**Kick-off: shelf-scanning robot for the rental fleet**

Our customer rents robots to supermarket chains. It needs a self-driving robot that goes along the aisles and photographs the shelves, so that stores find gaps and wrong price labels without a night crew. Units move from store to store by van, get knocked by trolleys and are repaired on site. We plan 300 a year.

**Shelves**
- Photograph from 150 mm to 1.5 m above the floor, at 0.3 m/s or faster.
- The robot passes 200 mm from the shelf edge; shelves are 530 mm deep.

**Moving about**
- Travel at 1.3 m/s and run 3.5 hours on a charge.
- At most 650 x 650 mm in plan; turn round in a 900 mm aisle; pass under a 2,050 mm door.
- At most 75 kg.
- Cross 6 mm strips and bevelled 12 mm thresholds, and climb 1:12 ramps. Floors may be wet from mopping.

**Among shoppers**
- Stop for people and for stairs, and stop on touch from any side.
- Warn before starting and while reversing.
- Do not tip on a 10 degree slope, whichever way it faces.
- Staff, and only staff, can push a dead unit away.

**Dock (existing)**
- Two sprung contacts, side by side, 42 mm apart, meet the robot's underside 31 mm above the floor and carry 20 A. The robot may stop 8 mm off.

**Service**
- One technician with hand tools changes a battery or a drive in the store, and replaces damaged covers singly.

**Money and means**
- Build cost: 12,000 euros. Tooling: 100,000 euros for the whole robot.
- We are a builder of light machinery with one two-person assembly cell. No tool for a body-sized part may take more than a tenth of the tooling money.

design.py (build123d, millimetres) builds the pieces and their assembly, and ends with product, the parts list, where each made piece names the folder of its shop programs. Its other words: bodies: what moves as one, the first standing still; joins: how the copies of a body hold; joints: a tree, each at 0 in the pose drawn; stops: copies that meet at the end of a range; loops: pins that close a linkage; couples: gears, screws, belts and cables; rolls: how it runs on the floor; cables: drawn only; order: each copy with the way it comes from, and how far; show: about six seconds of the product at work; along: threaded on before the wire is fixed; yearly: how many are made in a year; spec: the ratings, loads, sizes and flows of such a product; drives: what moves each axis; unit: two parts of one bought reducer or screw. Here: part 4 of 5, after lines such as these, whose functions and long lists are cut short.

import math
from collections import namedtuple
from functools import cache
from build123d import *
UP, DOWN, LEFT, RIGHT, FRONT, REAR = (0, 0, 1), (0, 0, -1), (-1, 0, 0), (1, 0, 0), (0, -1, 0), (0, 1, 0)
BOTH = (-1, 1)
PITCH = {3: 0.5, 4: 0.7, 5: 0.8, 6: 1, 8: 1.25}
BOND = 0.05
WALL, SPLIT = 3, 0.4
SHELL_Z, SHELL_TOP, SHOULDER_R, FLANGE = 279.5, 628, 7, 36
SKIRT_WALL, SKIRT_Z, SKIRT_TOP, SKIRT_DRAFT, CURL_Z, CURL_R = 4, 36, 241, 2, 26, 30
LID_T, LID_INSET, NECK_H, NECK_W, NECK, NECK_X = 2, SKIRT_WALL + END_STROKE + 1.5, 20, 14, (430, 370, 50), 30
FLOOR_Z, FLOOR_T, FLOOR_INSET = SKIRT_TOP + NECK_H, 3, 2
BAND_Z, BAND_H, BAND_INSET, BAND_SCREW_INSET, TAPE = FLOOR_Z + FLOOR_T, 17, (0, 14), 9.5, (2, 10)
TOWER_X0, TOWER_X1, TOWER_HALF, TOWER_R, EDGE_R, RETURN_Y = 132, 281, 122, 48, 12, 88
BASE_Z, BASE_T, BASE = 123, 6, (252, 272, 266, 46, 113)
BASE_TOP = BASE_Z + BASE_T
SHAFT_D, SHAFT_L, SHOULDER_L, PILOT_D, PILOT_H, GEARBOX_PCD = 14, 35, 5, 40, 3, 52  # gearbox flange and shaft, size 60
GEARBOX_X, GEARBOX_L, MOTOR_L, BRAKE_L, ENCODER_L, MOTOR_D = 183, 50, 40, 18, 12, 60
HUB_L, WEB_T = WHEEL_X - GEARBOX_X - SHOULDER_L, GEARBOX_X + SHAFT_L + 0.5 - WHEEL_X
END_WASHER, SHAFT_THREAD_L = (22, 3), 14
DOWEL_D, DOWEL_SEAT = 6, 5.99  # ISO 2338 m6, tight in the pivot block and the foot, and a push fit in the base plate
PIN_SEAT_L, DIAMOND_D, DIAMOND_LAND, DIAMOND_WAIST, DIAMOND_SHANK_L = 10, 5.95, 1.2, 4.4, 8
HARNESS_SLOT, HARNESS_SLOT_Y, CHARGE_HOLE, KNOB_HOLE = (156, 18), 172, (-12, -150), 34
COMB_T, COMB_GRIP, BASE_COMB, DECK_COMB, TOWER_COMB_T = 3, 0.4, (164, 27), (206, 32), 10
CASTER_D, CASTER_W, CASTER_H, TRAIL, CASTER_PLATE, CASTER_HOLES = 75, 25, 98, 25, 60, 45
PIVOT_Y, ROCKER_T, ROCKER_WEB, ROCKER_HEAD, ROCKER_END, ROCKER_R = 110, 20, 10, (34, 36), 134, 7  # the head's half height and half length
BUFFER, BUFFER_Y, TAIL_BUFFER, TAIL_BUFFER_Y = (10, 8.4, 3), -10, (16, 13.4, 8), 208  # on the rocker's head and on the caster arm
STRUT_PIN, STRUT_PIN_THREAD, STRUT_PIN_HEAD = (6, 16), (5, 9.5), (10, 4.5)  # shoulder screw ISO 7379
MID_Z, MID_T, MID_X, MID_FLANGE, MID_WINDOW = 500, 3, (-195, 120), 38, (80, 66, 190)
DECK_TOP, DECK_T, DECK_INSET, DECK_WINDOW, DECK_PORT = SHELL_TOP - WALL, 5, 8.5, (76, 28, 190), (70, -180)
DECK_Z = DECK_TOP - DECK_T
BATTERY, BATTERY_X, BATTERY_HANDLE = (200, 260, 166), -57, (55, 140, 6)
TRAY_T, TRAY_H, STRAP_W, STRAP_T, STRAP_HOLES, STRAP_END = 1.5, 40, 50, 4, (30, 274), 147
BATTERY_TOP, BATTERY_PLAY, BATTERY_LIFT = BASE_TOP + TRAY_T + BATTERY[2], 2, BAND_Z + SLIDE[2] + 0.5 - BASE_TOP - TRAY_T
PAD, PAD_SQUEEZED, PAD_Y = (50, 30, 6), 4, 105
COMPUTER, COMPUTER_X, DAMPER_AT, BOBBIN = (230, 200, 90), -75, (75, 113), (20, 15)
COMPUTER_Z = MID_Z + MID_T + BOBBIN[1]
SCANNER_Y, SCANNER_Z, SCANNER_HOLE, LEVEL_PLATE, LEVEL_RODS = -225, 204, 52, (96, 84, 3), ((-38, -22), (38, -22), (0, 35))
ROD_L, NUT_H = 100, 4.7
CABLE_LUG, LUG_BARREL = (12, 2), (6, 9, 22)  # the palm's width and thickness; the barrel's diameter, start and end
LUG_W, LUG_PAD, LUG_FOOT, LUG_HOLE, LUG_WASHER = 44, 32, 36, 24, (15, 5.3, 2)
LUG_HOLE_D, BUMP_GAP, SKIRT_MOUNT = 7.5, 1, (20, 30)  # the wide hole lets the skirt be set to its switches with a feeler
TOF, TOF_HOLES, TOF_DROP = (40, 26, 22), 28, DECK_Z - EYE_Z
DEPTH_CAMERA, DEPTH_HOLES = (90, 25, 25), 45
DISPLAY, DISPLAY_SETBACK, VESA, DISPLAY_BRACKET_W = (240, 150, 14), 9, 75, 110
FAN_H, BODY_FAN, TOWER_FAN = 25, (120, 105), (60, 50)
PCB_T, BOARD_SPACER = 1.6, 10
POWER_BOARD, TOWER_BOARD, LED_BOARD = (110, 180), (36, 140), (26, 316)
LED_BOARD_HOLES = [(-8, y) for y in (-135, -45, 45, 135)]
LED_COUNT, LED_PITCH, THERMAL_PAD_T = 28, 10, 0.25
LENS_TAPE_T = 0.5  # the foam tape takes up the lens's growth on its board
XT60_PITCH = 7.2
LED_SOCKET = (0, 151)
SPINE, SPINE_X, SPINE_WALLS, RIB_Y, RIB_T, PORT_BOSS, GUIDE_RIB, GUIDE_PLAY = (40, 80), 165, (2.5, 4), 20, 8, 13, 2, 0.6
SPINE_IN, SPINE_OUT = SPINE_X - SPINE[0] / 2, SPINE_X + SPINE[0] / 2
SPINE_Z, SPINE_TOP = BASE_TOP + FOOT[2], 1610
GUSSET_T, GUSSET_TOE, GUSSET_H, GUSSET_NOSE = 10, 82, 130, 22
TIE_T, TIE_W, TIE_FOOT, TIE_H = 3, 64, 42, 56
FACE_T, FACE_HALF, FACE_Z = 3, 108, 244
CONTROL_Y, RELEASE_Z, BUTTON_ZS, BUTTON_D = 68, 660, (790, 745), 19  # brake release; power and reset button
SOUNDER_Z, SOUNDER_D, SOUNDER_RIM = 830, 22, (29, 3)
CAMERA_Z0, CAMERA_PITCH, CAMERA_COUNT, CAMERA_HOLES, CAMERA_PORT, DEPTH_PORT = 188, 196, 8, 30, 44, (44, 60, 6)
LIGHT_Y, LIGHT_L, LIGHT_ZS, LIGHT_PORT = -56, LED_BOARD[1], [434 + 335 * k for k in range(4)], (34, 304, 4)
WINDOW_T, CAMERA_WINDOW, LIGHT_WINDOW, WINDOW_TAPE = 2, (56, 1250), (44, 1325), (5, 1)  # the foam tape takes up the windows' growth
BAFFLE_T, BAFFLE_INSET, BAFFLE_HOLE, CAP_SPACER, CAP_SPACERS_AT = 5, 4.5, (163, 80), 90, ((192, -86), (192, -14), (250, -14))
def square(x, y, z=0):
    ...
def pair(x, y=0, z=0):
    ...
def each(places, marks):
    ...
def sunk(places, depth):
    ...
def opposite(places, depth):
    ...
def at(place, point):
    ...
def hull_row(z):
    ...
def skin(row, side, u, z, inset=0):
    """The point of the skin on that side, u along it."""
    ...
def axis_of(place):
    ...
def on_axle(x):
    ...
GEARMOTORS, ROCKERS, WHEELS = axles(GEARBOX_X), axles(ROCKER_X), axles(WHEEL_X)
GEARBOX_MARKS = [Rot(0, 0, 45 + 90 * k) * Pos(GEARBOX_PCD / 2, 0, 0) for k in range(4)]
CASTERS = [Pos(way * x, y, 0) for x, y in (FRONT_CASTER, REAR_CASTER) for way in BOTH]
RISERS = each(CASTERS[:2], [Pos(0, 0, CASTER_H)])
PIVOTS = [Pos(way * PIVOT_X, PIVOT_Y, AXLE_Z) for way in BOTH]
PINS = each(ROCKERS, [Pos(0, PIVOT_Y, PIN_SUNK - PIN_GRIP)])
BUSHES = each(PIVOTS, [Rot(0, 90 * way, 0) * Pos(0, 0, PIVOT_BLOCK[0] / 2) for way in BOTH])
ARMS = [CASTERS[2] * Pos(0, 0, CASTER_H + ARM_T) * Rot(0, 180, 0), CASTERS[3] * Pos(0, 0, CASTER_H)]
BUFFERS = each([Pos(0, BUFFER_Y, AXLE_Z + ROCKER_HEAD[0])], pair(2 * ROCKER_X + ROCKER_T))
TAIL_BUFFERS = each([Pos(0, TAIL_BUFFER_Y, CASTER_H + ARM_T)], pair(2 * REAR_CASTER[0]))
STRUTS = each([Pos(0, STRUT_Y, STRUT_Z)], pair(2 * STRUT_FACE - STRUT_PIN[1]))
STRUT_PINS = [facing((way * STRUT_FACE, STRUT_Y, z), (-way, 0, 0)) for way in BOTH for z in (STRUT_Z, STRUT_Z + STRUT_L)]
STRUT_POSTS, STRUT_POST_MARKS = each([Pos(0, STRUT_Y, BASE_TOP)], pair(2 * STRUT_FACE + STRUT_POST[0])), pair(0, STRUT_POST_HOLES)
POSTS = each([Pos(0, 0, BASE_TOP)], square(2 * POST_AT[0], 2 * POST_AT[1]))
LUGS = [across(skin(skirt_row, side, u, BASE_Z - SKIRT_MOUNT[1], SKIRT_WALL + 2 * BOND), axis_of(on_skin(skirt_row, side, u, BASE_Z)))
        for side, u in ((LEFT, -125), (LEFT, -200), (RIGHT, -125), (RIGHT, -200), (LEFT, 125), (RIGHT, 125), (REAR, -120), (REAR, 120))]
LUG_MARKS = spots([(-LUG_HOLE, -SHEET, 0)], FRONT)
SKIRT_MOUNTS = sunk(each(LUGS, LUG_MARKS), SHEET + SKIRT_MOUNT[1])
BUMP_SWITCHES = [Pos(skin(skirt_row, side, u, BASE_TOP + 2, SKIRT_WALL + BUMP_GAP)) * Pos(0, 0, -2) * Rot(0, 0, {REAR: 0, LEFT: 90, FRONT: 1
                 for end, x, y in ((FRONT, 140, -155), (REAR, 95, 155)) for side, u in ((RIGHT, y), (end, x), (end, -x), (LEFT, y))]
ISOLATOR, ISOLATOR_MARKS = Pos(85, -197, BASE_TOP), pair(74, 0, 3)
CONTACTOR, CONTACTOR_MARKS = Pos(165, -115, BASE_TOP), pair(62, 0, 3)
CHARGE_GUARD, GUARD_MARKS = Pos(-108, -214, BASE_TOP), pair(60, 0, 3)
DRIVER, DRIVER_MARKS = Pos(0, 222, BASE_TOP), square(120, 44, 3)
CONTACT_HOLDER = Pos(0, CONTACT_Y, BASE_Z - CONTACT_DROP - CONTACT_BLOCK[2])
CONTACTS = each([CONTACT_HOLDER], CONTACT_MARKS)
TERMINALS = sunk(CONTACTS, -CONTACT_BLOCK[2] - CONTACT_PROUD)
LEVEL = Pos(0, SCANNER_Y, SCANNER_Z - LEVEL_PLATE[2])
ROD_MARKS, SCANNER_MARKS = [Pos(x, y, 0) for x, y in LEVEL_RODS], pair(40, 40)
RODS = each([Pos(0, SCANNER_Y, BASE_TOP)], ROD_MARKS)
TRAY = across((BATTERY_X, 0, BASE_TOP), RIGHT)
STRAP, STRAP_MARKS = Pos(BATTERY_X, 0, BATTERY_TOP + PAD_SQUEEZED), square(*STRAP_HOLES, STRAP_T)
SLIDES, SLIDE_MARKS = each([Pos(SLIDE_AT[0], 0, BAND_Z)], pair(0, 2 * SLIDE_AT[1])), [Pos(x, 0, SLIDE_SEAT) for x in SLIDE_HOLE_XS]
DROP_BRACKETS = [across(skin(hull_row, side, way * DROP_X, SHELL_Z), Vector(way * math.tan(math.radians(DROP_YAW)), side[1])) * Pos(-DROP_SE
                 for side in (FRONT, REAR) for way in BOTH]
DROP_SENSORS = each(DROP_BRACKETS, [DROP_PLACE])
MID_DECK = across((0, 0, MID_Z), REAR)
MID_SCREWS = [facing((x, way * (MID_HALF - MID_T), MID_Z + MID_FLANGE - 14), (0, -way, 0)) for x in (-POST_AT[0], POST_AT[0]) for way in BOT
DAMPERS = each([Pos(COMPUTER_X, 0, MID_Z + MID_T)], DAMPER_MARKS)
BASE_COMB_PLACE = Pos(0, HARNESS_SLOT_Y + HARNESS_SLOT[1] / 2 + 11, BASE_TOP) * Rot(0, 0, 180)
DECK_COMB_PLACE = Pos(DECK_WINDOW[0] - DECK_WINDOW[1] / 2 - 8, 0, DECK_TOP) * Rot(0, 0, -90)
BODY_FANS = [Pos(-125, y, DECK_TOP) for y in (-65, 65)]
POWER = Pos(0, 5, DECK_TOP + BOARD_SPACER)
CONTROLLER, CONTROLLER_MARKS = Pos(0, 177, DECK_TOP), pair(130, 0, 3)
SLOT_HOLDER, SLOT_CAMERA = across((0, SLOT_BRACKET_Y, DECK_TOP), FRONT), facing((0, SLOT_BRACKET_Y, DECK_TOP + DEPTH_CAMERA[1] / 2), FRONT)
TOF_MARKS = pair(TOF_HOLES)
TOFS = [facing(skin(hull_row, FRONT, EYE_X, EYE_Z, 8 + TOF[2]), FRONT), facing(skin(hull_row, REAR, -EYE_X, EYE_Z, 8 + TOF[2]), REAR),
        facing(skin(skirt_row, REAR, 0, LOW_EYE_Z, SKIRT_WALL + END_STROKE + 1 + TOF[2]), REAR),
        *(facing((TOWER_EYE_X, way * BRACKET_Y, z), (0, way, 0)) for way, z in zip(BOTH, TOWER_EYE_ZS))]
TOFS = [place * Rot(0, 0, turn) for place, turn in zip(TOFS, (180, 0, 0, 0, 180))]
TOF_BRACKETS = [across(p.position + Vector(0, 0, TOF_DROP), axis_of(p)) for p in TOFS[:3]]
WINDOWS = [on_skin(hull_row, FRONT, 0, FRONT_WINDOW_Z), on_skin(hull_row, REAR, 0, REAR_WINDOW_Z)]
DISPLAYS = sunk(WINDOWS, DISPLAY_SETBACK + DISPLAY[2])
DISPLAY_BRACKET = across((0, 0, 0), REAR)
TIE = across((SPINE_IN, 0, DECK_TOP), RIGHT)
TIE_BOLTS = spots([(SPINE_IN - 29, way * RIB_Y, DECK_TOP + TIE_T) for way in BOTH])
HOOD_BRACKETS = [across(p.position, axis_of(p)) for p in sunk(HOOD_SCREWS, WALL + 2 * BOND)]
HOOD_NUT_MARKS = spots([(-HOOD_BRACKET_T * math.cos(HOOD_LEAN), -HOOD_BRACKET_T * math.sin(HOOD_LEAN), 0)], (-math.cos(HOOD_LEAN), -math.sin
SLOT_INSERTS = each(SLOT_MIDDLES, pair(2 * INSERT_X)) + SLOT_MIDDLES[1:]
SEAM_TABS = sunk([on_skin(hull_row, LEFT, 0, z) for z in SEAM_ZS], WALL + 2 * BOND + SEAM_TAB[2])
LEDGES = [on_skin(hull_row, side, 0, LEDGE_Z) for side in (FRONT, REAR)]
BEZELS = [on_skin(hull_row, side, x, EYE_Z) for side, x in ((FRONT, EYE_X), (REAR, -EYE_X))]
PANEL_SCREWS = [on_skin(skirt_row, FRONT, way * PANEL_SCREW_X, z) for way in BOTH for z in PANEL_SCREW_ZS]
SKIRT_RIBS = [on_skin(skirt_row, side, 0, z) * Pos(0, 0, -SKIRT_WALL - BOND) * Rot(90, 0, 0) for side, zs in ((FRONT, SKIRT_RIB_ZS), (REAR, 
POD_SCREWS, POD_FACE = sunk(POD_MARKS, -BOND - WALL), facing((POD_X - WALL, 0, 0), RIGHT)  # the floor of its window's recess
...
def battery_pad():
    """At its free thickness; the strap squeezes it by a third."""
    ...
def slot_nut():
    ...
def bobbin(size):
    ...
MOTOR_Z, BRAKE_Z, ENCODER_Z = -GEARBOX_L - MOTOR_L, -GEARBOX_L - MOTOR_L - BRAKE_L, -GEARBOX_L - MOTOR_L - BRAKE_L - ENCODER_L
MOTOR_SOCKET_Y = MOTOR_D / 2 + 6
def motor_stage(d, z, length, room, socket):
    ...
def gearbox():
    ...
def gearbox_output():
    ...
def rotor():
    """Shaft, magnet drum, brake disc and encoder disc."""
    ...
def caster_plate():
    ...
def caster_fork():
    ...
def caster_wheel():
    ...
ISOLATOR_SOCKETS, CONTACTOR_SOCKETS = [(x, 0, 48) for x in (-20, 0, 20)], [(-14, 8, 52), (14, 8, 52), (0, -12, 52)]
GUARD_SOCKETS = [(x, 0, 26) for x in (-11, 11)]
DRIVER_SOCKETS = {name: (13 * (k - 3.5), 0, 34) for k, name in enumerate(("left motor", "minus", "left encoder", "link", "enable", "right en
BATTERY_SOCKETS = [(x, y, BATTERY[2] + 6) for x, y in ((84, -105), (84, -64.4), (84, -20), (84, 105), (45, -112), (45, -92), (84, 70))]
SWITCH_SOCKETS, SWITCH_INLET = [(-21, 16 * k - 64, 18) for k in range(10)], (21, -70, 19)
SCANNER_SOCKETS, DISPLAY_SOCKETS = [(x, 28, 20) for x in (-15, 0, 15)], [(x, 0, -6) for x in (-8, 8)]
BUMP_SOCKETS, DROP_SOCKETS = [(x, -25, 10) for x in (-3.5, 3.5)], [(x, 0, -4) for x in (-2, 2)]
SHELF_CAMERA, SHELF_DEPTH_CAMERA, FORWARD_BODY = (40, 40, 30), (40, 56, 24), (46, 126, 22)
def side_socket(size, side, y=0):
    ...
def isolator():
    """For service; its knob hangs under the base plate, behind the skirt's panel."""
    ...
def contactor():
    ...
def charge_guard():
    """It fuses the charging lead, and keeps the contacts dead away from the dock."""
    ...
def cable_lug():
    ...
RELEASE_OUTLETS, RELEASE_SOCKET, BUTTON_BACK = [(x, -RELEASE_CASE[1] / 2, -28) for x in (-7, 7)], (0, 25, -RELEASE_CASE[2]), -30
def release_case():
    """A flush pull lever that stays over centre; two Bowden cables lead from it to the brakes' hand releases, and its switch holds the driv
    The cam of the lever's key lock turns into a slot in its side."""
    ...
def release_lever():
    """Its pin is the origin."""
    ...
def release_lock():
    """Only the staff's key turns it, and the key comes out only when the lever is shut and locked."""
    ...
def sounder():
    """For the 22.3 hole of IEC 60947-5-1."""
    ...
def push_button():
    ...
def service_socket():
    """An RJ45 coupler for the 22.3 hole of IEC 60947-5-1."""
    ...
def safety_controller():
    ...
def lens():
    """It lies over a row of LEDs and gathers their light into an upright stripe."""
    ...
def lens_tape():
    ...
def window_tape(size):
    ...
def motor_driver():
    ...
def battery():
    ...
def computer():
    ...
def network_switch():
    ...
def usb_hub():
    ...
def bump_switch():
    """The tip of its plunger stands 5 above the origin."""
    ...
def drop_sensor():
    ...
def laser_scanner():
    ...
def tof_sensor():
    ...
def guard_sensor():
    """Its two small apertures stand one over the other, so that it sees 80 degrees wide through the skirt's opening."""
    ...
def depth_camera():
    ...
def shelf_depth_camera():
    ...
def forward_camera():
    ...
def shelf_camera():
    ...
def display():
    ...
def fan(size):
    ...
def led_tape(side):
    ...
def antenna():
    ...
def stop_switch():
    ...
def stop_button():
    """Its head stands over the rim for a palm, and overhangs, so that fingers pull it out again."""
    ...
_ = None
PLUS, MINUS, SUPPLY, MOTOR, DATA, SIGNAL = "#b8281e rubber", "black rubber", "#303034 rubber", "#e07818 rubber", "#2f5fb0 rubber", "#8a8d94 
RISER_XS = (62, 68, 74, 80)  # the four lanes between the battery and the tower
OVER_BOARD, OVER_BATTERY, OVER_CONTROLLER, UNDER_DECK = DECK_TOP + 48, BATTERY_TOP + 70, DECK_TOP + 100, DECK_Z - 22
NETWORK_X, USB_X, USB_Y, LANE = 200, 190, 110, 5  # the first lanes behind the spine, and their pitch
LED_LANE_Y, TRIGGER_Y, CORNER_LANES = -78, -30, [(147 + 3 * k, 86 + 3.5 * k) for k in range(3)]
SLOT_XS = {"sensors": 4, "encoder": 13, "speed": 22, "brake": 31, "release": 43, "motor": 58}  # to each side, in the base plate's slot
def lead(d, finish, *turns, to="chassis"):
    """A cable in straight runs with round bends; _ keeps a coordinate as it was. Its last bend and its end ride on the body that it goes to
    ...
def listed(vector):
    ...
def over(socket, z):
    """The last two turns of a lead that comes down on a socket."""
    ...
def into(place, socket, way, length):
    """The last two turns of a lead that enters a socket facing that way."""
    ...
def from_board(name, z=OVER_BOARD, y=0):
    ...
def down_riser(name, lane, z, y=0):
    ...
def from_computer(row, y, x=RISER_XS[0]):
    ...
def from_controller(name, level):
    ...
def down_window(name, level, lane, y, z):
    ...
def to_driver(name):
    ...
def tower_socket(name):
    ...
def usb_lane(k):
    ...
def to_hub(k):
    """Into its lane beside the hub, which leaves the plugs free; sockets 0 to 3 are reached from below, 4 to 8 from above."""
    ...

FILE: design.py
def power_leads():
    plus, board_minus, link, minus, *charge, remote = [at(Pos(BATTERY_X, 0, BASE_TOP + TRAY_T), p) for p in BATTERY_SOCKETS]
    switch_in, switch_aux, switch_out = [at(ISOLATOR, p) for p in ISOLATOR_SOCKETS]
    contact_in, contact_out, coil = [at(CONTACTOR, p) for p in CONTACTOR_SOCKETS]
    guard_out, guard_in = [at(CHARGE_GUARD, p) for p in GUARD_SOCKETS]
    lugs = [at(place, (0, -LUG_BARREL[2], LUG_BARREL[0] / 2)) for place in TERMINALS]
    beside, (hole_x, hole_y), inlet = RISER_XS[0] - 9, CHARGE_HOLE, from_computer("high", -60)[0]
    return [
        lead(6, PLUS, plus, (_, _, OVER_BATTERY), (beside, -140, _), (_, _, 205), *over(switch_in, _)),
        lead(6, PLUS, switch_out, (_, _, 203), *over(contact_in, _)),
        lead(6, PLUS, contact_out, (_, _, 203), (150, -70, _), (beside, _, _), (_, 132, _), (30, 158, _), *to_driver("plus")),
        lead(6, MINUS, minus, (_, _, OVER_BATTERY), (beside, 140, _), (_, _, 220), (-30, 155, _), *to_driver("minus")),
        lead(5.5, PLUS, *down_riser("battery", 2, 222, -XT60_PITCH / 2), (_, -165, _), *over(switch_aux, _)),
        lead(5.5, MINUS, *down_riser("battery", 2, OVER_BATTERY, XT60_PITCH / 2), *over(board_minus, _)),
        lead(4, SIGNAL, *down_riser("contactor", 2, 213), (_, coil[1], _), *over(coil, _)),
        lead(4, DATA, *from_computer("low", -20), (_, _, OVER_BATTERY), *over(link, _)),
        lead(3, SIGNAL, *into(BUTTONS[0], (0, 0, BUTTON_BACK), DOWN, 22)[::-1], (_, 92, _), (_, _, OVER_BATTERY), (50, _, _), *over(remote, _)),
        lead(4.5, SUPPLY, *down_riser("computer", 2, UNDER_DECK), (_, inlet[1], inlet[2]), inlet),
        lead(4, PLUS, lugs[0], (_, hole_y + 3, _), (hole_x - 5, _, 90), (_, _, 190), *over(guard_in, _)),
        lead(4, PLUS, guard_out, (_, _, 210), (hole_x - 16, hole_y, _), (_, _, OVER_BATTERY - 10), *over(charge[0], _)),
        lead(4, MINUS, lugs[1], (_, hole_y + 3, _), (hole_x + 5, _, 90), (_, _, OVER_BATTERY), *over(charge[1], _)),
    ]


def drive_leads():
    """Each gearmotor's leads and the Bowden cable of its brake cross to the rocker beside its pivot, where it hardly moves."""
    def to_stage(k, lane, z, length, rise=0):
        x, y, z = at(GEARMOTORS[k], (-BOTH[k] * rise, MOTOR_SOCKET_Y, z + length / 2))
        return (BOTH[k] * SLOT_XS[lane], HARNESS_SLOT_Y, _), (_, _, z), (x, PIVOT_Y, _), (x, y, z)

    leads = [lead(4, DATA, *from_computer("low", 40), (_, _, 231), (_, 160, _), *to_driver("link"))]
    for k, side in enumerate(("left", "right")):
        motor, encoder = [at(DRIVER, DRIVER_SOCKETS[f"{side} {name}"]) for name in ("motor", "encoder")]
        sideways = [[(74, _, _), (45, 148, _), (-15, _, _)], [(80, _, _)]][k]
        leads += [lead(d, finish, *turns, to=f"{side} rocker") for d, finish, *turns in (
            (7, MOTOR, motor, (_, _, 212), *to_stage(k, "motor", MOTOR_Z, MOTOR_L)),
            (4, SIGNAL, encoder, (_, _, 200), *to_stage(k, "encoder", ENCODER_Z, ENCODER_L, -8)),
            (3, SIGNAL, *down_window(f"{side} speed", (8, 3)[k], 2 + k, 35, 172), (_, 138 + 6 * k, _), (BOTH[k] * SLOT_XS["speed"], _, _), *to_stage(k, "speed", ENCODER_Z, ENCODER_L, 8)),
            (3, SIGNAL, *down_riser(f"{side} brake", 2, 152 + 10 * k), (_, 144 + 6 * k, _), (BOTH[k] * SLOT_XS["brake"], _, _), *to_stage(k, "brake", BRAKE_Z, BRAKE_L, 8)),
            (5, MINUS, at(RELEASE, RELEASE_OUTLETS[k]), (_, _, 340), (190, 110 + 10 * k, 192), *sideways, *to_stage(k, "release", BRAKE_Z, BRAKE_L, -8)))]
    return leads


def guard_leads():
    """All that goes to the safety controller but the encoders' speed leads; the stop button's lead has a loop that lets the hood come off."""
    bump = [[at(place, p) for p in BUMP_SOCKETS[::way]] for place, way in zip(BUMP_SWITCHES, [1] * 4 + [-1] * 4)]
    drop = [[into(place, p, DOWN, 24 + 16 * n) for n, p in enumerate(DROP_SOCKETS[::way])] for place, way in zip(DROP_SENSORS, (-1, 1, 1, -1))]
    fields, guard, link = at(Pos(0, SCANNER_Y, SCANNER_Z), SCANNER_SOCKETS[2]), at(TOFS[2], side_socket(TOF, -1)), from_computer("low", -40)
    return [
        lead(5, SIGNAL, *from_controller("board", 7), *over(from_board("controller")[0], _)),
        lead(4, SIGNAL, *from_controller("stop button", 9), (-140, 60, _), (-120, -40, _), (-20, 20, _), *into(STOP, (0, 0, -45), DOWN, 90)),
        lead(3, SIGNAL, *from_controller("release", -2), (130, 140, _), (150, 101, _), (218, _, _), *into(RELEASE, RELEASE_SOCKET, DOWN, 24)),
        lead(3, SIGNAL, *from_controller("reset", 3), (130, 140, _), (150, 101, _), (218, _, _), *into(BUTTONS[1], (0, 0, BUTTON_BACK), DOWN, 30)),
        lead(4, DATA, *down_window("link", 8, 3, -34, link[0][2]), (RISER_XS[0], link[0][1], _), link[0]),
        lead(3, SIGNAL, *down_window("driver", -1, 2, 77, 231), (_, 160, _), *to_driver("enable")),
        lead(3, SIGNAL, *down_window("scanner", 6, 3, -1, 231), (_, -160, _), (50, -174, fields[2]), (fields[0], _, _), fields),
        lead(3, SIGNAL, *down_window("front bumper", 5, 3, 5, 194), (_, -90, _), (215, _, _), *over(bump[0][0], _)),
        lead(3, SIGNAL, *down_window("rear bumper", 0, 2, 65, 212), (_, 100, _), (190, 140, _), *over(bump[4][0], _)),
        *(lead(3, SIGNAL, bump[k][1], (_, _, 168), *around, *over(bump[k + 1][0], _))
          for k, around in {0: [(205, -230, _)], 1: [(60, -265, _), (-60, _, _)], 2: [], 4: [(190, 215, _)], 5: [(70, 258, 185), (-70, _, _)], 6: []}.items()),
        lead(3, SIGNAL, *down_window("front drop", 4, 3, 11, 305), (125, -15, _), *drop[1][1]),
        lead(3, SIGNAL, *down_window("rear drop", 1, 2, 54, 305), (125, 80, _), *drop[3][1]),
        lead(3, SIGNAL, *down_window("rear guard", 2, 2, 44, 182), (_, 150, _), (SLOT_XS["sensors"], _, _), (_, HARNESS_SLOT_Y, _), (_, _, 100), (44, 220, guard[2]), (_, guard[1], _), guard),
        *(lead(3, SIGNAL, *drop[k + 1][0][::-1], *drop[k][0]) for k in (0, 2)),
    ]


def body_leads():
    data, supply = [at(Pos(0, SCANNER_Y, SCANNER_Z), p) for p in SCANNER_SOCKETS[:2]]
    tofs = [at(place, side_socket(TOF, side)) for place, side in zip(TOFS, (-1, -1, 1))]
    slot_camera = at(SLOT_CAMERA, side_socket(DEPTH_CAMERA, 1))
    grommet_x, grommet_y = DECK_PORT
    leads = [
        lead(4, DATA, *from_computer("low", -60), (_, -54, data[2]), (_, -159, _), (data[0], _, _), data),
        lead(3, SUPPLY, *down_riser("scanner", 1, supply[2]), (_, -166, _), (supply[0], _, _), supply),
        lead(4, DATA, *from_computer("low", -80), (_, -170, _), (_, tofs[0][1], tofs[0][2]), tofs[0]),
        lead(4, DATA, *from_computer("high", 20), (_, _, UNDER_DECK), (_, 125, _), (_, tofs[1][1], tofs[1][2]), tofs[1]),
        lead(4, DATA, *from_computer("low", 20), (_, _, 181), (_, 144, _), (-SLOT_XS["sensors"], _, _), (_, HARNESS_SLOT_Y, _), (_, _, 100), (-44, 220, tofs[2][2]), (_, tofs[2][1], _), tofs[2]),
        lead(4, DATA, *from_computer("high", -20), (_, _, UNDER_DECK), (_, -100, _), (grommet_x + 4, grommet_y + 2, _), (_, _, slot_camera[2] + 26),
             (100, slot_camera[1], _), (_, _, slot_camera[2]), slot_camera),
        lead(5, DATA, *from_computer("high", -80), (grommet_x - 4, grommet_y - 2, _), (_, _, 690), *into(DISPLAYS[0], DISPLAY_SOCKETS[1], DOWN, 45)),
        lead(5, DATA, *from_computer("low", 80), (_, 160, _), *into(DISPLAYS[1], DISPLAY_SOCKETS[0], DOWN, 45)),
        lead(2.5, SUPPLY, *from_board("sounder"), (110, _, _), (_, _, 795), (140, 101, _), (218, _, _), *into(SOUNDER, (0, 0, BUTTON_BACK), DOWN, 24)),
        lead(3, SUPPLY, *from_board("front display", 700), (-60, -90, 745), *into(DISPLAYS[0], DISPLAY_SOCKETS[0], DOWN, 45)),
        lead(3, SUPPLY, *from_board("rear display", OVER_BOARD + 12), (_, 90, _), (RISER_XS[2], _, _), (_, _, UNDER_DECK - 15), (50, 125, 560), (-10, 150, 520),
             *into(DISPLAYS[1], DISPLAY_SOCKETS[1], DOWN, 45)),
    ]
    for end, side, fan_place in zip(("front", "rear"), (FRONT, REAR), BODY_FANS):
        tape_z = BAND_Z + BAND_H / 2
        tape = skin(hull_row, side, RISER_XS[3], SHELL_Z, BAND_INSET[1] + TAPE[0])
        leads += [
            lead(3, SUPPLY, *down_riser(f"{end} band", 3, tape_z), (tape.X, tape.Y, _)),
            lead(2.5, SUPPLY, *from_board(f"{end} fan"), *over(at(fan_place, (57, -40 * side[1], FAN_H)), _)),
        ]
    return leads


def camera_leads():
    """Ethernet runs in lanes beside the cameras to the switch, USB in lanes behind them to the hub."""
    ports = [at(SWITCH, p) for p in SWITCH_SOCKETS]
    lane_y = ports[0][1]
    leads = [
        lead(4, DATA, *from_computer("high", 40, 110), (150, lane_y, _), (NETWORK_X, _, _), (_, _, ports[0][2]), ports[0]),
        lead(3.5, SUPPLY, *from_board("network", at(SWITCH, SWITCH_INLET)[2]), at(SWITCH, SWITCH_INLET)),
        lead(3.5, SUPPLY, *from_board("hub", OVER_BOARD + 10), (110, _, _), (140, USB_Y, _), *to_hub(0)),
        lead(4, DATA, *from_computer("high", 60, 125), *to_hub(1)),
        lead(4, DATA, ports[4], (208, _, _), (_, 100, _), (125, _, _), (90, _, 705), (-120, _, _), (-60, 10, 740), *into(SERVICE_SOCKET, (0, 0, BUTTON_BACK), DOWN, 70)),
    ]
    for place, port, lane in zip(CAMERAS, (1, 2, 3, 5, 6, 7, 8, 9), (1, 2, 3, _, 3, 2, 1, 0)):
        socket, end = at(place, side_socket(SHELF_CAMERA, 1)), ports[port]
        way = math.copysign(1, end[2] - socket[2])
        climb = [] if lane is _ else [(_, _, socket[2] + 20 * way), (NETWORK_X + LANE * lane, _, socket[2] + 52 * way), (_, _, end[2])]
        leads.append(lead(4, DATA, socket, (_, lane_y, _), *climb, end))
    for place, k in zip(CAMERAS[CAMERA_COUNT:], (2, 3, 4)):
        leads.append(lead(4, DATA, at(place, side_socket(SHELF_DEPTH_CAMERA, 1)), (_, USB_Y - 15, _), (240, USB_Y, _), *to_hub(k)))
    gap_x = (TOWER_X0 + WALL + SPINE_IN) / 2
    for socket, k in ((at(TOFS[3], side_socket(TOF, -1)), 8), (at(FORWARD_CAMERA, side_socket(FORWARD_BODY, -1, 35)), 7)):
        leads.append(lead(4, DATA, socket, (SPINE_X, _, _), (gap_x, -75, socket[2] - 30), (_, 62, _), *to_hub(k)))
    socket = at(TOFS[4], side_socket(TOF, -1))
    return [*leads, lead(4, DATA, socket, (usb_lane(5), _, _), (_, USB_Y, socket[2] - 35), *to_hub(5)[1:])]


def tower_leads():
    hole_x, hole_y = BAFFLE_HOLE
    link, supply, trigger = [tower_socket(name) for name in ("link", "supply", "trigger")]
    triggers = [[at(place, side_socket(SHELF_CAMERA, -1, way * 2.5)) for way in BOTH] for place in CAMERAS[:CAMERA_COUNT]]
    leads = [
        lead(4, DATA, *from_computer("high", -40, 110), (link[0], -78, _), (_, _, link[2]), link),
        lead(5, SUPPLY, *from_board("lights", supply[2]), (100, _, _), (125, -86, _), (supply[0], _, _), supply),
        lead(3, SIGNAL, trigger, (_, -84, _), (200, _, _), (_, _, triggers[0][0][2]), (triggers[0][0][0], TRIGGER_Y, _), triggers[0][0]),
        *(lead(3, SIGNAL, lower[1], (_, TRIGGER_Y, _), (_, _, upper[0][2]), upper[0]) for lower, upper in zip(triggers, triggers[1:])),
        lead(4, DATA, at(HEAD_CAMERA, side_socket(DEPTH_CAMERA, 1)), (_, _, 1670), (hole_x + 4, hole_y - 6, _), (_, _, 1580), (usb_lane(6), USB_Y, 1520), *to_hub(6)[1:]),
    ]
    # Tower fan and antennas share the corner lane and the baffle's hole.
    tops = [at(BAFFLE_FAN, (-27.5, 17, FAN_H)), *(at(place, (0, 22, 1.5)) for place in ANTENNAS)]
    starts = [(*from_board("tower fan"), (115, _, _)), from_computer("high", 80, 115), from_computer("low", 60, 115)]
    for k, (start, top) in enumerate(zip(starts, tops)):
        x, y = CORNER_LANES[k]
        leads.append(lead(2.5, SUPPLY, *start, (x, y, _), (_, _, 1530), (x + 10, y - 8, 1580), (_, _, 1688 - 14 * k), *over(top, _)))
    for k, place in enumerate(LED_BOARDS):
        socket, end = at(place, (*LED_SOCKET, PCB_T + 3)), tower_socket(f"bar {k + 1}")
        lane_y, gap_z = LED_LANE_Y + LANE * max(k - 1, 0), LIGHT_ZS[k] + (LIGHT_ZS[1] - LIGHT_ZS[0]) / 2
        leads.append(lead(3, SUPPLY, socket, (_, _, gap_z), (225, _, _), (195, lane_y, _), (end[0], _, _), (_, _, end[2]), end))
    return leads


HARNESS = power_leads() + drive_leads() + guard_leads() + body_leads() + camera_leads() + tower_leads()


def upright_runs(place):
    """Where cables run straight up through the level of a place, in its coordinates, and their diameters."""
    level = place.position.Z
    for cable in HARNESS:
        points = [Vector(p) for body, p, way in cable["through"]]
        for a, b in zip(points, points[1:]):
            if min(a.Z, b.Z) < level < max(a.Z, b.Z) and math.hypot(a.X - b.X, a.Y - b.Y) < 0.01:
                yield Plane(place).to_local_coords(Vector(a.X, a.Y, level)), cable["d"]


def comb_slot(start, towards, d):
    """A slot that grips a cable, open towards that point, in the sketch that is being built."""
    start, way = Vector(*start), Vector(*towards) - Vector(*start)
    SlotCenterPoint(start + way.normalized() * 30, start, d - COMB_GRIP, mode=Mode.SUBTRACT)


def strip_comb(size, place):
    """A rubber strip along the edge of an opening: it keeps the cables off the metal and carries their weight."""
    length, w = size
    with BuildPart() as comb:
        with BuildSketch():
            add(opening((length, w, 3), 0, w / 2))
            for p, d in upright_runs(place):
                if abs(p.X) < length / 2 and 0 < p.Y < w:
                    comb_slot((p.X, p.Y), (p.X, w), d)
        extrude(amount=COMB_T)
    return comb.part


def make_base_comb():
    return strip_comb(BASE_COMB, BASE_COMB_PLACE)


def make_deck_comb():
    return strip_comb(DECK_COMB, DECK_COMB_PLACE)


def make_tower_comb():
    """Bonded to the spine, it holds the network, USB and corner lanes; turned over, it holds the lights' lane."""
    root, network_tip, usb_tip = SPINE[1] / 2, NETWORK_X + 3 * LANE + 4, usb_lane(4) + 4
    network_y, led_x, (corner_x, corner_y) = at(SWITCH, SWITCH_SOCKETS[0])[1], tower_socket("bar 1")[0], CORNER_LANES[0]
    left, right, back = SPINE_IN + 2, SPINE_OUT - 2, USB_Y + 6
    with BuildPart() as comb:
        with BuildSketch() as outline:
            Polygon((left, root), (right, root), (network_tip, network_y - 8), (network_tip, network_y + 8), (NETWORK_X, network_y + 8), (NETWORK_X, back - 16), (usb_tip, back - 12),
                    (usb_tip, back), (right, back), (right, corner_y), (corner_x + 19, corner_y), (corner_x + 5, corner_y + 16), (corner_x - 6, corner_y + 2), (left, corner_y - 12), align=None)
            fillet(outline.vertices(), 1)
            comb_slot((NETWORK_X, network_y), (network_tip, network_y), 4)
            comb_slot((USB_X, USB_Y), (usb_tip, USB_Y), 4)
            comb_slot(CORNER_LANES[0], CORNER_LANES[-1], 2.5)
            comb_slot((led_x, -LED_LANE_Y - 2 * LANE), (led_x, back), 3)
        extrude(amount=TOWER_COMB_T)
    return comb.part


def copies(piece, places):
    return [place * piece for place in places]


CASTER_AXLES = each(CASTERS, [Pos(0, TRAIL, CASTER_D / 2) * on_axle(0)])
LEVEL_NUTS = RODS + opposite(RODS, BASE_T) + opposite(RODS, BASE_TOP - LEVEL.position.Z) + sunk(RODS, BASE_TOP - SCANNER_Z)

if __name__ == "__main__":
    assembly = Compound(children=[
        Pos(0, 0, BASE_Z) * make_base_plate(),  # Base plate
        *copies(make_pivot_block(), PIVOTS),  # Pivot block
        *copies(tube(DOWEL_D, 0, 0, PIN_SEAT_L + BASE_T), DOWELS),  # Dowel
        *copies(diamond_pin(), DIAMOND_PINS),  # Diamond pin
        *copies(bush(), BUSHES),  # Bush
        *copies(make_pivot_pin(), PINS),  # Pivot pin
        *copies(make_rocker(), ROCKERS),  # Rocker
        *copies(make_caster_arm(), ARMS),  # Caster arm
        *copies(buffer(BUFFER), opposite(BUFFERS, 0)),  # Buffer
        *copies(buffer(TAIL_BUFFER), opposite(TAIL_BUFFERS, 0)),  # Tail buffer
        *copies(make_damper_post(), STRUT_POSTS),  # Damper post

        *copies(damper_body(), STRUTS),  # Damper
        *copies(damper_rod(), STRUTS),  # Damper rod
        *copies(shoulder_screw(), STRUT_PINS),  # Damper pin
        *copies(make_wheel_hub(), WHEELS),  # Wheel hub
        *copies(make_tyre(), WHEELS),  # Tyre
        *copies(make_end_washer(), sunk(WHEELS, -WEB_T)),  # End washer
        *copies(gearbox(), GEARMOTORS),  # Gearbox
        *copies(gearbox_output(), GEARMOTORS),  # Gearbox output
        *copies(motor_stage(MOTOR_D, MOTOR_Z, MOTOR_L, 34, (14, 14)), GEARMOTORS),  # Motor stator
        *copies(rotor(), GEARMOTORS),  # Motor rotor
        *copies(motor_stage(56, BRAKE_Z, BRAKE_L, 42, (26, 10)), GEARMOTORS),  # Brake
        *copies(motor_stage(44, ENCODER_Z, ENCODER_L, 32, (26, 8)), GEARMOTORS),  # Encoder
        *copies(make_caster_riser(), RISERS),  # Caster riser
        *copies(caster_plate(), CASTERS),  # Caster plate
        *copies(caster_fork(), CASTERS),  # Caster fork
        *copies(caster_wheel(), CASTER_AXLES),  # Caster wheel
        *copies(bobbin(SKIRT_MOUNT), SKIRT_MOUNTS),  # Skirt mount
        *copies(bobbin(BOBBIN), DAMPERS),  # Rubber mount
        *copies(bump_switch(), BUMP_SWITCHES),  # Bump switch
        *copies(make_drop_bracket(), DROP_BRACKETS),  # Drop bracket
        *copies(drop_sensor(), DROP_SENSORS),  # Drop sensor
        ISOLATOR * isolator(),  # Isolator
        CONTACTOR * contactor(),  # Contactor
        CHARGE_GUARD * charge_guard(),  # Charge guard
        DRIVER * motor_driver(),  # Motor driver
        CONTACT_HOLDER * make_contact_block(),  # Contact block
        *copies(make_charging_contact(), CONTACTS),  # Charging contact
        *copies(cable_lug(), TERMINALS),  # Cable lug
        *copies(tube(5, 0, -ROD_L, 0), sunk(RODS, BASE_T + 9 - ROD_L)),  # Levelling rod
        *copies(nut(5, 8, NUT_H), LEVEL_NUTS),  # Levelling nut
        LEVEL * make_scanner_plate(),  # Scanner plate
        Pos(0, SCANNER_Y, SCANNER_Z) * laser_scanner(),  # Laser scanner
        TRAY * make_battery_tray(),  # Battery tray
        Pos(BATTERY_X, 0, BASE_TOP + TRAY_T) * battery(),  # Battery
        STRAP * make_battery_strap(),  # Battery strap
        *copies(battery_pad(), each([Pos(BATTERY_X, 0, BATTERY_TOP + PAD_SQUEEZED)], pair(0, 2 * PAD_Y))),  # Battery pad
        *copies(make_battery_slide(), SLIDES),  # Battery slide
        Pos(0, 0, SKIRT_TOP - LID_T) * make_skirt_lid(),  # Skirt lid
        *copies(make_neck_half(), (Pos(0, 0, SKIRT_TOP), Pos(0, 0, FLOOR_Z) * Rot(180, 0, 0))),  # Neck half
        Pos(0, 0, FLOOR_Z) * make_shell_floor(),  # Shell floor
        Pos(0, 0, BAND_Z) * make_front_light_band(),  # Front light band
        Pos(0, 0, BAND_Z) * make_rear_light_band(),  # Rear light band
        Pos(0, 0, BAND_Z + 2.5) * led_tape(FRONT),  # Front LED tape
        Pos(0, 0, BAND_Z + 2.5) * led_tape(REAR),  # Rear LED tape
        *copies(make_post(), POSTS),  # Post
        *copies(slot_nut(), sunk(MID_SCREWS, MID_T + SLOT_LIP)),  # Slot nut
        MID_DECK * make_computer_deck(),  # Computer deck
        *copies(clinch_nut(5), opposite(DAMPERS, MID_T)),  # Deck nut
        Pos(COMPUTER_X, 0, COMPUTER_Z) * computer(),  # Computer
        Pos(0, 0, DECK_Z) * make_top_deck(),  # Top deck
        *copies(fan(BODY_FAN), BODY_FANS),  # Body fan
        POWER * make_power_board(),  # Power board
        CONTROLLER * safety_controller(),  # Safety controller
        SLOT_HOLDER * make_slot_bracket(),  # Slot bracket
        *copies(depth_camera(), (SLOT_CAMERA, HEAD_CAMERA)),  # Depth camera
        *copies(make_sensor_bracket(), TOF_BRACKETS),  # Sensor bracket
        *copies(tof_sensor(), TOFS[:2] + TOFS[3:]),  # ToF sensor
        TOFS[2] * guard_sensor(),  # Rear guard sensor
        DISPLAY_BRACKET * make_front_display_bracket(),  # Front display bracket
        DISPLAY_BRACKET * make_rear_display_bracket(),  # Rear display bracket
        *copies(display(), DISPLAYS),  # Display
        TIE * make_spine_tie(),  # Spine tie
        *copies(lock_nut(), opposite(TIE_BOLTS, TIE_T + DECK_T) + opposite(GUSSET_BOLTS, SPINE[1] + 2 * GUSSET_T)),  # Lock nut
        FOOT_PLACE * make_tower_foot(),  # Tower foot
        SPINE_PLACE * make_spine(),  # Spine
        *copies(make_gusset(), GUSSETS),  # Gusset
        *copies(make_camera_seat(), SEATS),  # Camera seat
        *copies(shelf_camera(), CAMERAS[:CAMERA_COUNT]),  # Shelf camera
        *copies(shelf_depth_camera(), CAMERAS[CAMERA_COUNT:]),  # Shelf depth camera
        *copies(make_tower_bracket(), TOWER_BRACKETS),  # Tower bracket
        FORWARD_CAMERA * forward_camera(),  # Forward camera
        SWITCH * network_switch(),  # Network switch
        HUB * usb_hub(),  # USB hub
        TOWER_PCB * make_tower_board(),  # Tower board
        FACE * make_scan_face(),  # Scan face
        *copies(clinch_nut(4), opposite(RETURN_SCREWS, WALL + FACE_T)),  # Face nut
        *copies(make_heat_sink(), LIGHTS),  # Heat sink
        *copies(board(LED_BOARD, LED_BOARD_HOLES, THERMAL_PAD_T), sunk(LED_BOARDS, THERMAL_PAD_T)),  # Thermal pad
        *copies(make_led_board(), LED_BOARDS),  # LED board
        *copies(lens_tape(), sunk(LED_BOARDS, -PCB_T)),  # Lens tape
        *copies(lens(), sunk(LED_BOARDS, -PCB_T - LENS_TAPE_T)),  # Lens
        CAMERA_STRIP * window_tape(CAMERA_WINDOW),  # Camera window tape
        LIGHT_STRIP * window_tape(LIGHT_WINDOW),  # Light window tape
        CAMERA_STRIP * Pos(0, 0, WINDOW_TAPE[1]) * make_camera_window(),  # Camera window
        LIGHT_STRIP * Pos(0, 0, WINDOW_TAPE[1]) * make_light_window(),  # Light window
        RELEASE * release_case(),  # Brake release
        RELEASE_HINGE * release_lever(),  # Brake release lever
        RELEASE_LOCK * release_lock(),  # Brake release lock
        SOUNDER * sounder(),  # Sounder
        SOUNDER * Pos(0, 0, -FACE_T - 4) * nut(SOUNDER_D, 27, 4),  # Sounder nut
        BUTTONS[0] * push_button(),  # Power button
        BUTTONS[1] * push_button(),  # Reset button
        *copies(nut(BUTTON_D, 22, 3), opposite(BUTTONS, FACE_T)),  # Button nut
        Pos(0, 0, SPINE_TOP) * make_baffle(),  # Baffle
        BAFFLE_FAN * fan(TOWER_FAN),  # Tower fan
        Pos(*CHARGE_HOLE, BASE_TOP) * grommet(BASE_T),  # Base grommet
        *copies(grommet(DECK_T), GROMMETS),  # Grommet
        BASE_COMB_PLACE * make_base_comb(),  # Base comb
        DECK_COMB_PLACE * make_deck_comb(),  # Deck comb
        *copies(make_tower_comb(), sunk(COMBS, TOWER_COMB_T / 2)),  # Tower comb
        Location() * make_front_skirt(),  # Front skirt
        Location() * make_rear_skirt(),  # Rear skirt
        *copies(make_front_skirt_rib(), SKIRT_RIBS[:2]),  # Front skirt rib
        SKIRT_RIBS[2] * make_rear_skirt_rib(),  # Rear skirt rib
        *copies(make_skirt_lug(), LUGS),  # Skirt lug
        *copies(tube(*LUG_WASHER[:2], 0, LUG_WASHER[2]), each(LUGS, LUG_MARKS)),  # Lug washer
        Location() * make_left_panel_strip(),  # Left panel strip
        Location() * make_right_panel_strip(),  # Right panel strip
        *copies(tube(5, 4, -6, 0), sunk(PANEL_SCREWS, SKIRT_WALL + BOND) + each([CAP], CAP_INSERT_MARKS)),  # Insert
        Location() * make_skirt_panel(),  # Skirt panel
        Location() * make_pod(),  # Pod
        POD_FACE * make_pod_window(),  # Pod window
        *copies(make_lower_tower_cover(), LOWER_COVERS),  # Lower tower cover
        Location() * make_front_tower_cover(),  # Front tower cover
        Location() * make_rear_tower_cover(),  # Rear tower cover
        Location() * make_front_brow(),  # Front brow
        Location() * make_rear_brow(),  # Rear brow
        CAP * make_tower_cap(),  # Tower cap
        *copies(antenna(), ANTENNAS),  # Antenna
        HEAD_BRACKET * make_head_bracket(),  # Head bracket
        CAP * make_head(),  # Head
        Location() * make_front_shell(),  # Front shell
        Location() * make_rear_shell(),  # Rear shell
        *copies(make_seam_tab(), SEAM_TABS + POD_TABS),  # Seam tab
        *copies(make_ledge(), LEDGES),  # Ledge
        *copies(make_sensor_bezel(), BEZELS),  # Sensor bezel
        *copies(make_display_pane(), sunk(WINDOWS, WALL + BOND)),  # Display pane
        *copies(make_slot_insert(), SLOT_INSERTS),  # Slot insert
        *copies(make_hood_bracket(), HOOD_BRACKETS),  # Hood bracket
        *copies(clinch_nut(4), each(HOOD_BRACKETS, HOOD_NUT_MARKS)),  # Hood nut
        Pos(0, 0, SHELL_TOP) * make_front_seam_gasket(),  # Front seam gasket
        Pos(0, 0, SHELL_TOP) * make_rear_seam_gasket(),  # Rear seam gasket
        Location() * make_hood(),  # Hood
        SERVICE_PLACE * make_service_well(),  # Service well
        SERVICE_PLACE * make_service_cover(),  # Service cover
        SERVICE_SOCKET * service_socket(),  # Service socket
        SERVICE_SOCKET * Pos(0, 0, -WALL - 4) * nut(22, 27, 4),  # Service socket nut
        STOP * stop_switch(),  # Stop switch
        STOP * stop_button(),  # Stop button
        STOP * Pos(0, 0, -WALL - 4) * nut(22, 27, 4),  # Stop switch nut
        *spacers("Neck spacer"),  # Neck spacer
        *spacers("Contact spacer"),  # Contact spacer
        *spacers("Tower spacer"),  # Tower spacer
        *spacers("Cover spacer"),  # Cover spacer
        *spacers("Board spacer"),  # Board spacer
        *spacers("Camera spacer"),  # Camera spacer
        *spacers("Strap spacer"),  # Strap spacer
        *screws("Gearbox screw"),  # Gearbox screw
        *screws("Axle screw"),  # Axle screw
        *screws("Arm screw"),  # Arm screw
        *screws("Pin screw"),  # Pin screw
        *screws("Riser bolt"),  # Riser bolt
        *screws("Caster screw"),  # Caster screw
        *screws("Pivot screw"),  # Pivot screw
        *screws("Damper post screw"),  # Damper post screw
        *screws("Post bolt"),  # Post bolt
        *screws("Lug screw"),  # Lug screw
        *screws("Bump switch screw"),  # Bump switch screw
        *screws("Drop sensor screw"),  # Drop sensor screw
        *screws("Drop bracket screw"),  # Drop bracket screw
        *screws("Controller screw"),  # Controller screw
        *screws("Release screw"),  # Release screw
        *screws("Power part screw"),  # Power part screw
        *screws("Contact screw"),  # Contact screw
        *screws("Contact block screw"),  # Contact block screw
        *screws("Scanner screw"),  # Scanner screw
        *screws("Strap screw"),  # Strap screw
        *screws("Neck screw"),  # Neck screw
        *screws("Band screw"),  # Band screw
        *screws("Slide screw"),  # Slide screw
        *screws("Deck screw"),  # Deck screw
        *screws("Computer screw"),  # Computer screw
        *screws("Fan screw"),  # Fan screw
        *screws("Board screw"),  # Board screw
        *screws("Sensor screw"),  # Sensor screw
        *screws("Sensor bracket screw"),  # Sensor bracket screw
        *screws("Display screw"),  # Display screw
        *screws("Tie screw"),  # Tie screw
        *screws("Tie bolt"),  # Tie bolt
        *screws("Hood bracket screw"),  # Hood bracket screw
        *screws("Flange screw"),  # Flange screw
        *screws("Hood screw"),  # Hood screw
        *screws("Seam screw"),  # Seam screw
        *screws("Panel screw"),  # Panel screw
        *screws("Foot bolt"),  # Foot bolt
        *screws("Spine bolt"),  # Spine bolt
        *screws("Gusset screw"),  # Gusset screw
        *screws("Gusset bolt"),  # Gusset bolt
        *screws("Camera screw"),  # Camera screw
        *screws("Seat screw"),  # Seat screw
        *screws("Face screw"),  # Face screw
        *screws("Heat sink screw"),  # Heat sink screw
        *screws("Network screw"),  # Network screw
        *screws("Cover screw"),  # Cover screw
        *screws("Shelf side screw"),  # Shelf side screw
        *screws("Pod screw"),  # Pod screw
        *screws("Cap screw"),  # Cap screw
        *screws("Head screw"),  # Head screw
    ])


# ---------------------------------------------------------------- the product

WHITE, GREY, BLACK = "#ecebee plastic", "#5d6070 plastic", "black plastic"
WHITE_PAINT, BLACK_PAINT = "#ecebee paint", "black paint"
PLATE, SHEET_ALLOY, PROFILE = "aluminium 6061-T6", "aluminium 5052-H32", "aluminium 6063-T6"
MADE = [
    ("ABS", WHITE, ["Hood", "Front shell", "Rear shell", "Front tower cover", "Rear tower cover", "Lower tower cover", "Tower cap", "Ledge"]),
    ("ABS", GREY, ["Front skirt", "Rear skirt", "Skirt panel"]),
    ("ABS", BLACK, ["Neck half", "Slot insert", "Front skirt rib", "Rear skirt rib"]),
    ("PA12", WHITE_PAINT, ["Front brow", "Rear brow", "Service cover"]),
    ("ABS", "#2c2b36 plastic", ["Head"]),
    ("ABS", "#8b8d94 plastic", ["Pod"]),
    ("PA12", BLACK, ["Sensor bezel", "Left panel strip", "Right panel strip", "Service well"]),
    ("PC", "clear", ["Display pane"]),
    ("acrylic", "#f4f4ff plastic", ["Front light band", "Rear light band"]),
    ("acrylic", "clear", ["Camera window", "Light window", "Pod window"]),
    ("rubber EPDM", "black rubber", ["Front seam gasket", "Rear seam gasket", "Base comb", "Deck comb", "Tower comb"]),
    ("rubber NR", "#35363a rubber", ["Tyre"]),
    ("acetal (POM)", BLACK, ["Contact block", "Battery slide"]),
    ("copper", "nickel", ["Charging contact"]),
    (PLATE, "aluminium", ["Base plate", "Wheel hub", "Caster riser", "Rocker", "Caster arm", "Pivot block", "Damper post", "Tower foot", "Gusset", "Top deck"]),
    (PROFILE, "aluminium", ["Post", "Spine", "Camera seat", "Heat sink"]),
    (SHEET_ALLOY, "aluminium", ["Computer deck", "Battery strap", "Scanner plate", "Skirt lug", "Seam tab", "Sensor bracket", "Front display bracket", "Rear display bracket", "Spine tie", "Tower bracket", "Head bracket", "Slot bracket", "Drop bracket", "Baffle"]),
    (SHEET_ALLOY, BLACK_PAINT, ["Skirt lid", "Shell floor", "Scan face", "Hood bracket"]),
    ("steel DC01", BLACK_PAINT, ["Battery tray"]),
    ("stainless steel 303", "stainless steel", ["End washer", "Pivot pin"]),
    ("FR4", "green plastic", ["Power board", "Tower board"]),
    ("FR4", "white plastic", ["LED board"]),
]


def threads(places, d, depth, male=False, pitch=None):
    return [{"male": male, "d": d, "pitch": pitch or PITCH[d], "from": listed(p.position), "to": listed(q.position)} for p, q in zip(places, sunk(places, depth))]


def unit(name, grams, finish=BLACK, material="ABS", **more):
    return {"bought": name, "grams": grams, "finish": finish, "material": material, **more}


def sensor_unit(name, grams, marks):
    return unit(name, grams, "#23232a paint", "aluminium", threads=threads(opposite(marks, 0), 3, 6))


GEARMOTOR = "planetary gearbox 20:1, radial load 500 N, with brushless motor 24 V 150 W, brake 0.5 N m with hand release, and 1024-line safety encoder with two outputs"
CASTER = "swivel castor 75 mm with sealed ball races and polyurethane tread, 60 kg"
DAMPER_UNIT = "hydraulic damper 15 mm with two eyes, stroke 25, 1.5 N s/mm in compression and 20 in rebound, 800 N"
STOP_UNIT = "latching push-pull stop switch 22 mm, two normally closed contacts, 24 V 3 A"
RELEASE_UNIT = "flush over-centre pull lever for two Bowden cables, with key lock and switch 24 V 1 A"
HERE = [Location()]
BOUGHT = {
    **{name: {"bought": f"{standard} M{d}x{length}"} for name, (standard, d, length, _) in SCREWS.items()},
    **{name: {"bought": f"{SCREWS[name][0]} M4x{SCREWS[name][2]}", "material": "stainless steel", "finish": "stainless steel"} for name in ("Hood screw", "Seam screw", "Cover screw")},
    **{name: {"bought": f"hexagon spacer M{d} x {length:g}, male-female", "material": "steel", "finish": "zinc steel",
              "threads": threads(HERE, d, STUD_L[d], True) + threads(sunk(HERE, -length), d, socket_depth(length))} for name, (d, length, _) in SPACERS.items()},
    "Shelf side screw": unit(f"{LOW_HEAD} M4x8", 1, "stainless steel", "stainless steel", threads=threads(HERE, *SCREWS["Shelf side screw"][1:3], True)),
    "Damper pin": unit("shoulder screw ISO 7379 6 x 16, M5", 7, "blackened steel", "steel", threads=threads(HERE, *STRUT_PIN_THREAD, True)),
    "Damper": unit(DAMPER_UNIT, 55, BLACK_PAINT, "steel"),
    "Damper rod": unit(DAMPER_UNIT, 25, "chrome", "steel"),
    "Dowel": {"bought": "ISO2338 6x16"},
    "Diamond pin": unit(f"diamond locating pin with collar, hardened, shank {DOWEL_D} m6 x {DIAMOND_SHANK_L}, head {DIAMOND_D} x {BASE_T}", 3.4, "steel", "steel"),
    "Buffer": {"bought": "FOOT 10x3"},
    "Tail buffer": {"bought": "FOOT 16x8"},
    "Levelling nut": {"bought": "ISO4032 M5"},
    "Levelling rod": {"bought": f"ROD M5x{ROD_L}"},
    "Lock nut": {"bought": "ISO7040 M6"},
    "Face nut": {"bought": "CLINCH M4"},
    "Deck nut": {"bought": "CLINCH M5"},
    "Hood nut": {"bought": "CLINCH M4"},
    "Insert": {"bought": "INSERT M4x6"},
    "Base grommet": unit("cable grommet 26 x 22, groove 6", 2, "black rubber", "rubber EPDM"),
    "Grommet": unit("cable grommet 26 x 22, groove 5", 2, "black rubber", "rubber EPDM"),
    "Lug washer": unit("thick washer DIN 7349 M5", 2.4, "zinc steel", "steel"),
    "Battery pad": unit("self-adhesive foam pad 50 x 30 x 6", 1.5, "black rubber", "foam"),
    "Charge guard": unit("ideal-diode module 40 V 30 A with 25 A fuse", 60),
    "Cable lug": unit("tubular cable lug 6 mm2, M5", 3, "nickel", "copper"),
    "Brake release": unit(RELEASE_UNIT, 70, BLACK, "PA6-GF30"),
    "Brake release lever": unit(RELEASE_UNIT, 12, BLACK, "PA6-GF30"),
    "Brake release lock": unit(RELEASE_UNIT, 12, "chrome", "zinc"),
    "Sounder": unit("panel sounder 22 mm, 12 V 0.4 W, 85 dB", 20, threads=threads(HERE, SOUNDER_D, 20, True, 1)),
    **{name: unit(f"{kind} push button 19 mm, 24 V 3 A", 25, "stainless steel", "stainless steel", threads=threads(HERE, BUTTON_D, 15, True, 1))
       for name, kind in (("Power button", "latching"), ("Reset button", "momentary"))},
    "Button nut": unit("panel nut M19 x 1", 3, "nickel", "brass", threads=threads(sunk(HERE, -3), BUTTON_D, 3, False, 1)),
    "Safety controller": unit("programmable safety controller 24 V 3 W, PL e, 20 inputs, speed monitor for two encoders, 4 safe and 4 signal outputs, USB", 260, "#e0b818 plastic"),
    "Thermal pad": unit("insulating thermal pad 0.25, adhesive on one side, cut to 316 x 26", 4, "#9a9ca0 rubber", "silicone"),
    "Lens": unit("linear LED lens 286 x 20, 50 degrees", 45, "clear", "acrylic"),
    "Lens tape": unit("acrylic foam tape 2 x 0.5, double-sided", 0.5, "#f0f0f0 rubber", "foam"),
    **{f"{name} window tape": unit("acrylic foam tape 5 x 1, double-sided", 9, "black rubber", "foam") for name in ("Camera", "Light")},
    "Bush": unit("flanged sintered bronze bush ISO 2795 16x20x16", 15, "bronze", "sintered bronze"),
    "Slot nut": unit("slot nut M6 for slot 8", 8, "zinc steel", "steel", threads=threads(sunk(HERE, -1.8), 6, 6.3)),
    **{name: unit(f"rubber mount {d} x {h}, M5 stud and thread, {rating}", grams, "black rubber", "rubber NR", threads=threads(HERE, 5, 6, True) + threads(sunk(HERE, -h), 5, 8))
       for name, (d, h), rating, grams in (("Rubber mount", BOBBIN, "55 Shore A", 14), ("Skirt mount", SKIRT_MOUNT, "40 Shore A, 4 N/mm in shear", 19))},
    "Gearbox": unit(GEARMOTOR, 620, "steel", "steel", threads=threads(GEARBOX_MARKS, 5, 10)),
    "Gearbox output": unit(GEARMOTOR, 280, "steel", "steel", threads=threads(sunk(HERE, -SHAFT_L), 5, SHAFT_THREAD_L)),
    "Motor stator": unit(GEARMOTOR, 430, BLACK_PAINT, "steel"),
    "Motor rotor": unit(GEARMOTOR, 240, "steel", "steel"),
    "Brake": unit(GEARMOTOR, 220, "zinc steel", "steel"),
    "Encoder": unit(GEARMOTOR, 30),
    "Caster plate": unit(CASTER, 130, "zinc steel", "steel"),
    "Caster fork": unit(CASTER, 130, "blackened steel", "steel"),
    "Caster wheel": unit(CASTER, 90, "#2a2a2c rubber", "PA6"),
    "Bump switch": unit("sealed plunger switch, positive opening at 1 mm and 5 N, travel 10 mm, 24 V 3 A", 15),
    "Drop sensor": unit("laser time-of-flight drop sensor, range 2 m, with switching output, 24 V 0.3 W", 12),
    "Isolator": unit("battery isolator switch 48 V with 60 A fuse", 220, "#b8281e plastic", "PA6-GF30"),
    "Contactor": unit("DC contactor 50 A with mirror contact, coil 24 V 3 W", 190, BLACK, "PA6-GF30"),
    "Motor driver": unit("two-channel brushless motor driver 24 V, 2 x 20 A, with safe torque off, separate logic supply and inertial sensor", 330, "#2f4f8f paint", "aluminium"),
    "Battery": unit("LiFePO4 battery pack 25.6 V 50 Ah with protection board (BMS), thermistor, remote on/off input and handles", 12000, "#30343c plastic"),
    "Computer": unit("industrial computer with graphics processor and Wi-Fi, 24 V 150 W", 4200, "#44474e paint", "aluminium"),
    "Network switch": unit("10-port PoE network switch 24 V 45 W", 380, "#2f4f8f paint", "aluminium"),
    "USB hub": unit("7-port industrial USB 3 hub 24 V 20 W", 190, "#44474e paint", "aluminium"),
    "Laser scanner": sensor_unit("planar laser scanner with three protective fields and their switching outputs, 12 V 3.6 W", 130, SCANNER_MARKS),
    "ToF sensor": sensor_unit("time-of-flight sensor, USB 5 V 1.5 W", 35, TOF_MARKS),
    "Rear guard sensor": sensor_unit("safety time-of-flight sensor, 80 degrees, with protective field, two switching outputs and USB, 24 V 2 W", 40, TOF_MARKS),
    "Depth camera": sensor_unit("stereo depth camera, USB 5 V 2 W", 72, pair(DEPTH_HOLES)),
    "Shelf depth camera": sensor_unit("short-range depth camera, USB 5 V 2 W", 65, CAMERA_MARKS),
    "Forward camera": sensor_unit("structured-light camera, USB 5 V 2.4 W", 160, TOF_MARKS),
    "Shelf camera": sensor_unit("PoE camera 12 MP with motorised-focus M12 lens and trigger input, 4 W", 110, CAMERA_MARKS),

    "Display": unit("10-inch display 12 V 6 W, VESA 75", 480, "#ffffff plastic", threads=threads(opposite(square(VESA, VESA), 0), 4, 8)),
    "Body fan": unit("fan 120 x 25 with filter and finger guards, 12 V 2.4 W", 150),
    "Tower fan": unit("fan 60 x 25 with filter and finger guards, 12 V 1.8 W", 55),
    "Front LED tape": unit("RGB LED tape 12 V 3 W, 850 long", 25, "white plastic", "PC"),
    "Rear LED tape": unit("RGB LED tape 12 V 3 W, 780 long", 23, "white plastic", "PC"),
    "Antenna": unit("self-adhesive Wi-Fi antenna", 3),
    "Stop switch": unit(STOP_UNIT, 30, threads=threads(HERE, 22, 20, True, 1)),
    "Stop button": unit(STOP_UNIT, 4),
    "Service socket": unit("RJ45 panel coupler 22 mm", 14, threads=threads(HERE, 22, 20, True, 1)),
    **{name: unit("panel nut M22 x 1", 5, "nickel", "brass", threads=threads(sunk(HERE, -4), 22, 4, False, 1)) for name in ("Stop switch nut", "Service socket nut", "Sounder nut")},
}


def named(name, numbers):
    """Copies by their numbers; a whole number n stands for 1 to n."""
    return [f"{name}-{k}" for k in (range(1, numbers + 1) if isinstance(numbers, int) else numbers)]


def lot(k, size, after=0):
    """The numbers of the k-th lot of that size."""
    return range(after + (k - 1) * size + 1, after + k * size + 1)


def put(names, way=UP, travel=60):
    return {"put": [names] if isinstance(names, str) else names, "from": listed(Vector(way)), "travel": travel}


def group(name, first, *steps):
    return {"group": name, "steps": [{"put": [first] if isinstance(first, str) else first}, *steps]}


def along_axes(name, places, travel, numbers=None):
    """One step for each direction in which these copies go in."""
    ways = {}
    for k in numbers or range(1, len(places) + 1):
        ways.setdefault(tuple(listed(axis_of(places[k - 1]))), []).append(k)
    return [put(named(name, ks), way, travel) for way, ks in ways.items()]


def fasten(name, numbers=None, travel=0):
    _, _, length, places = SCREWS[name]
    return along_axes(name, places, travel or length + 2, numbers)


def stand(name, numbers=None):
    return along_axes(name, SPACERS[name][2], STUD_L[SPACERS[name][0]] + 3, numbers)


def caster(k):
    return [f"Caster {part}-{k}" for part in ("plate", "fork", "wheel")]
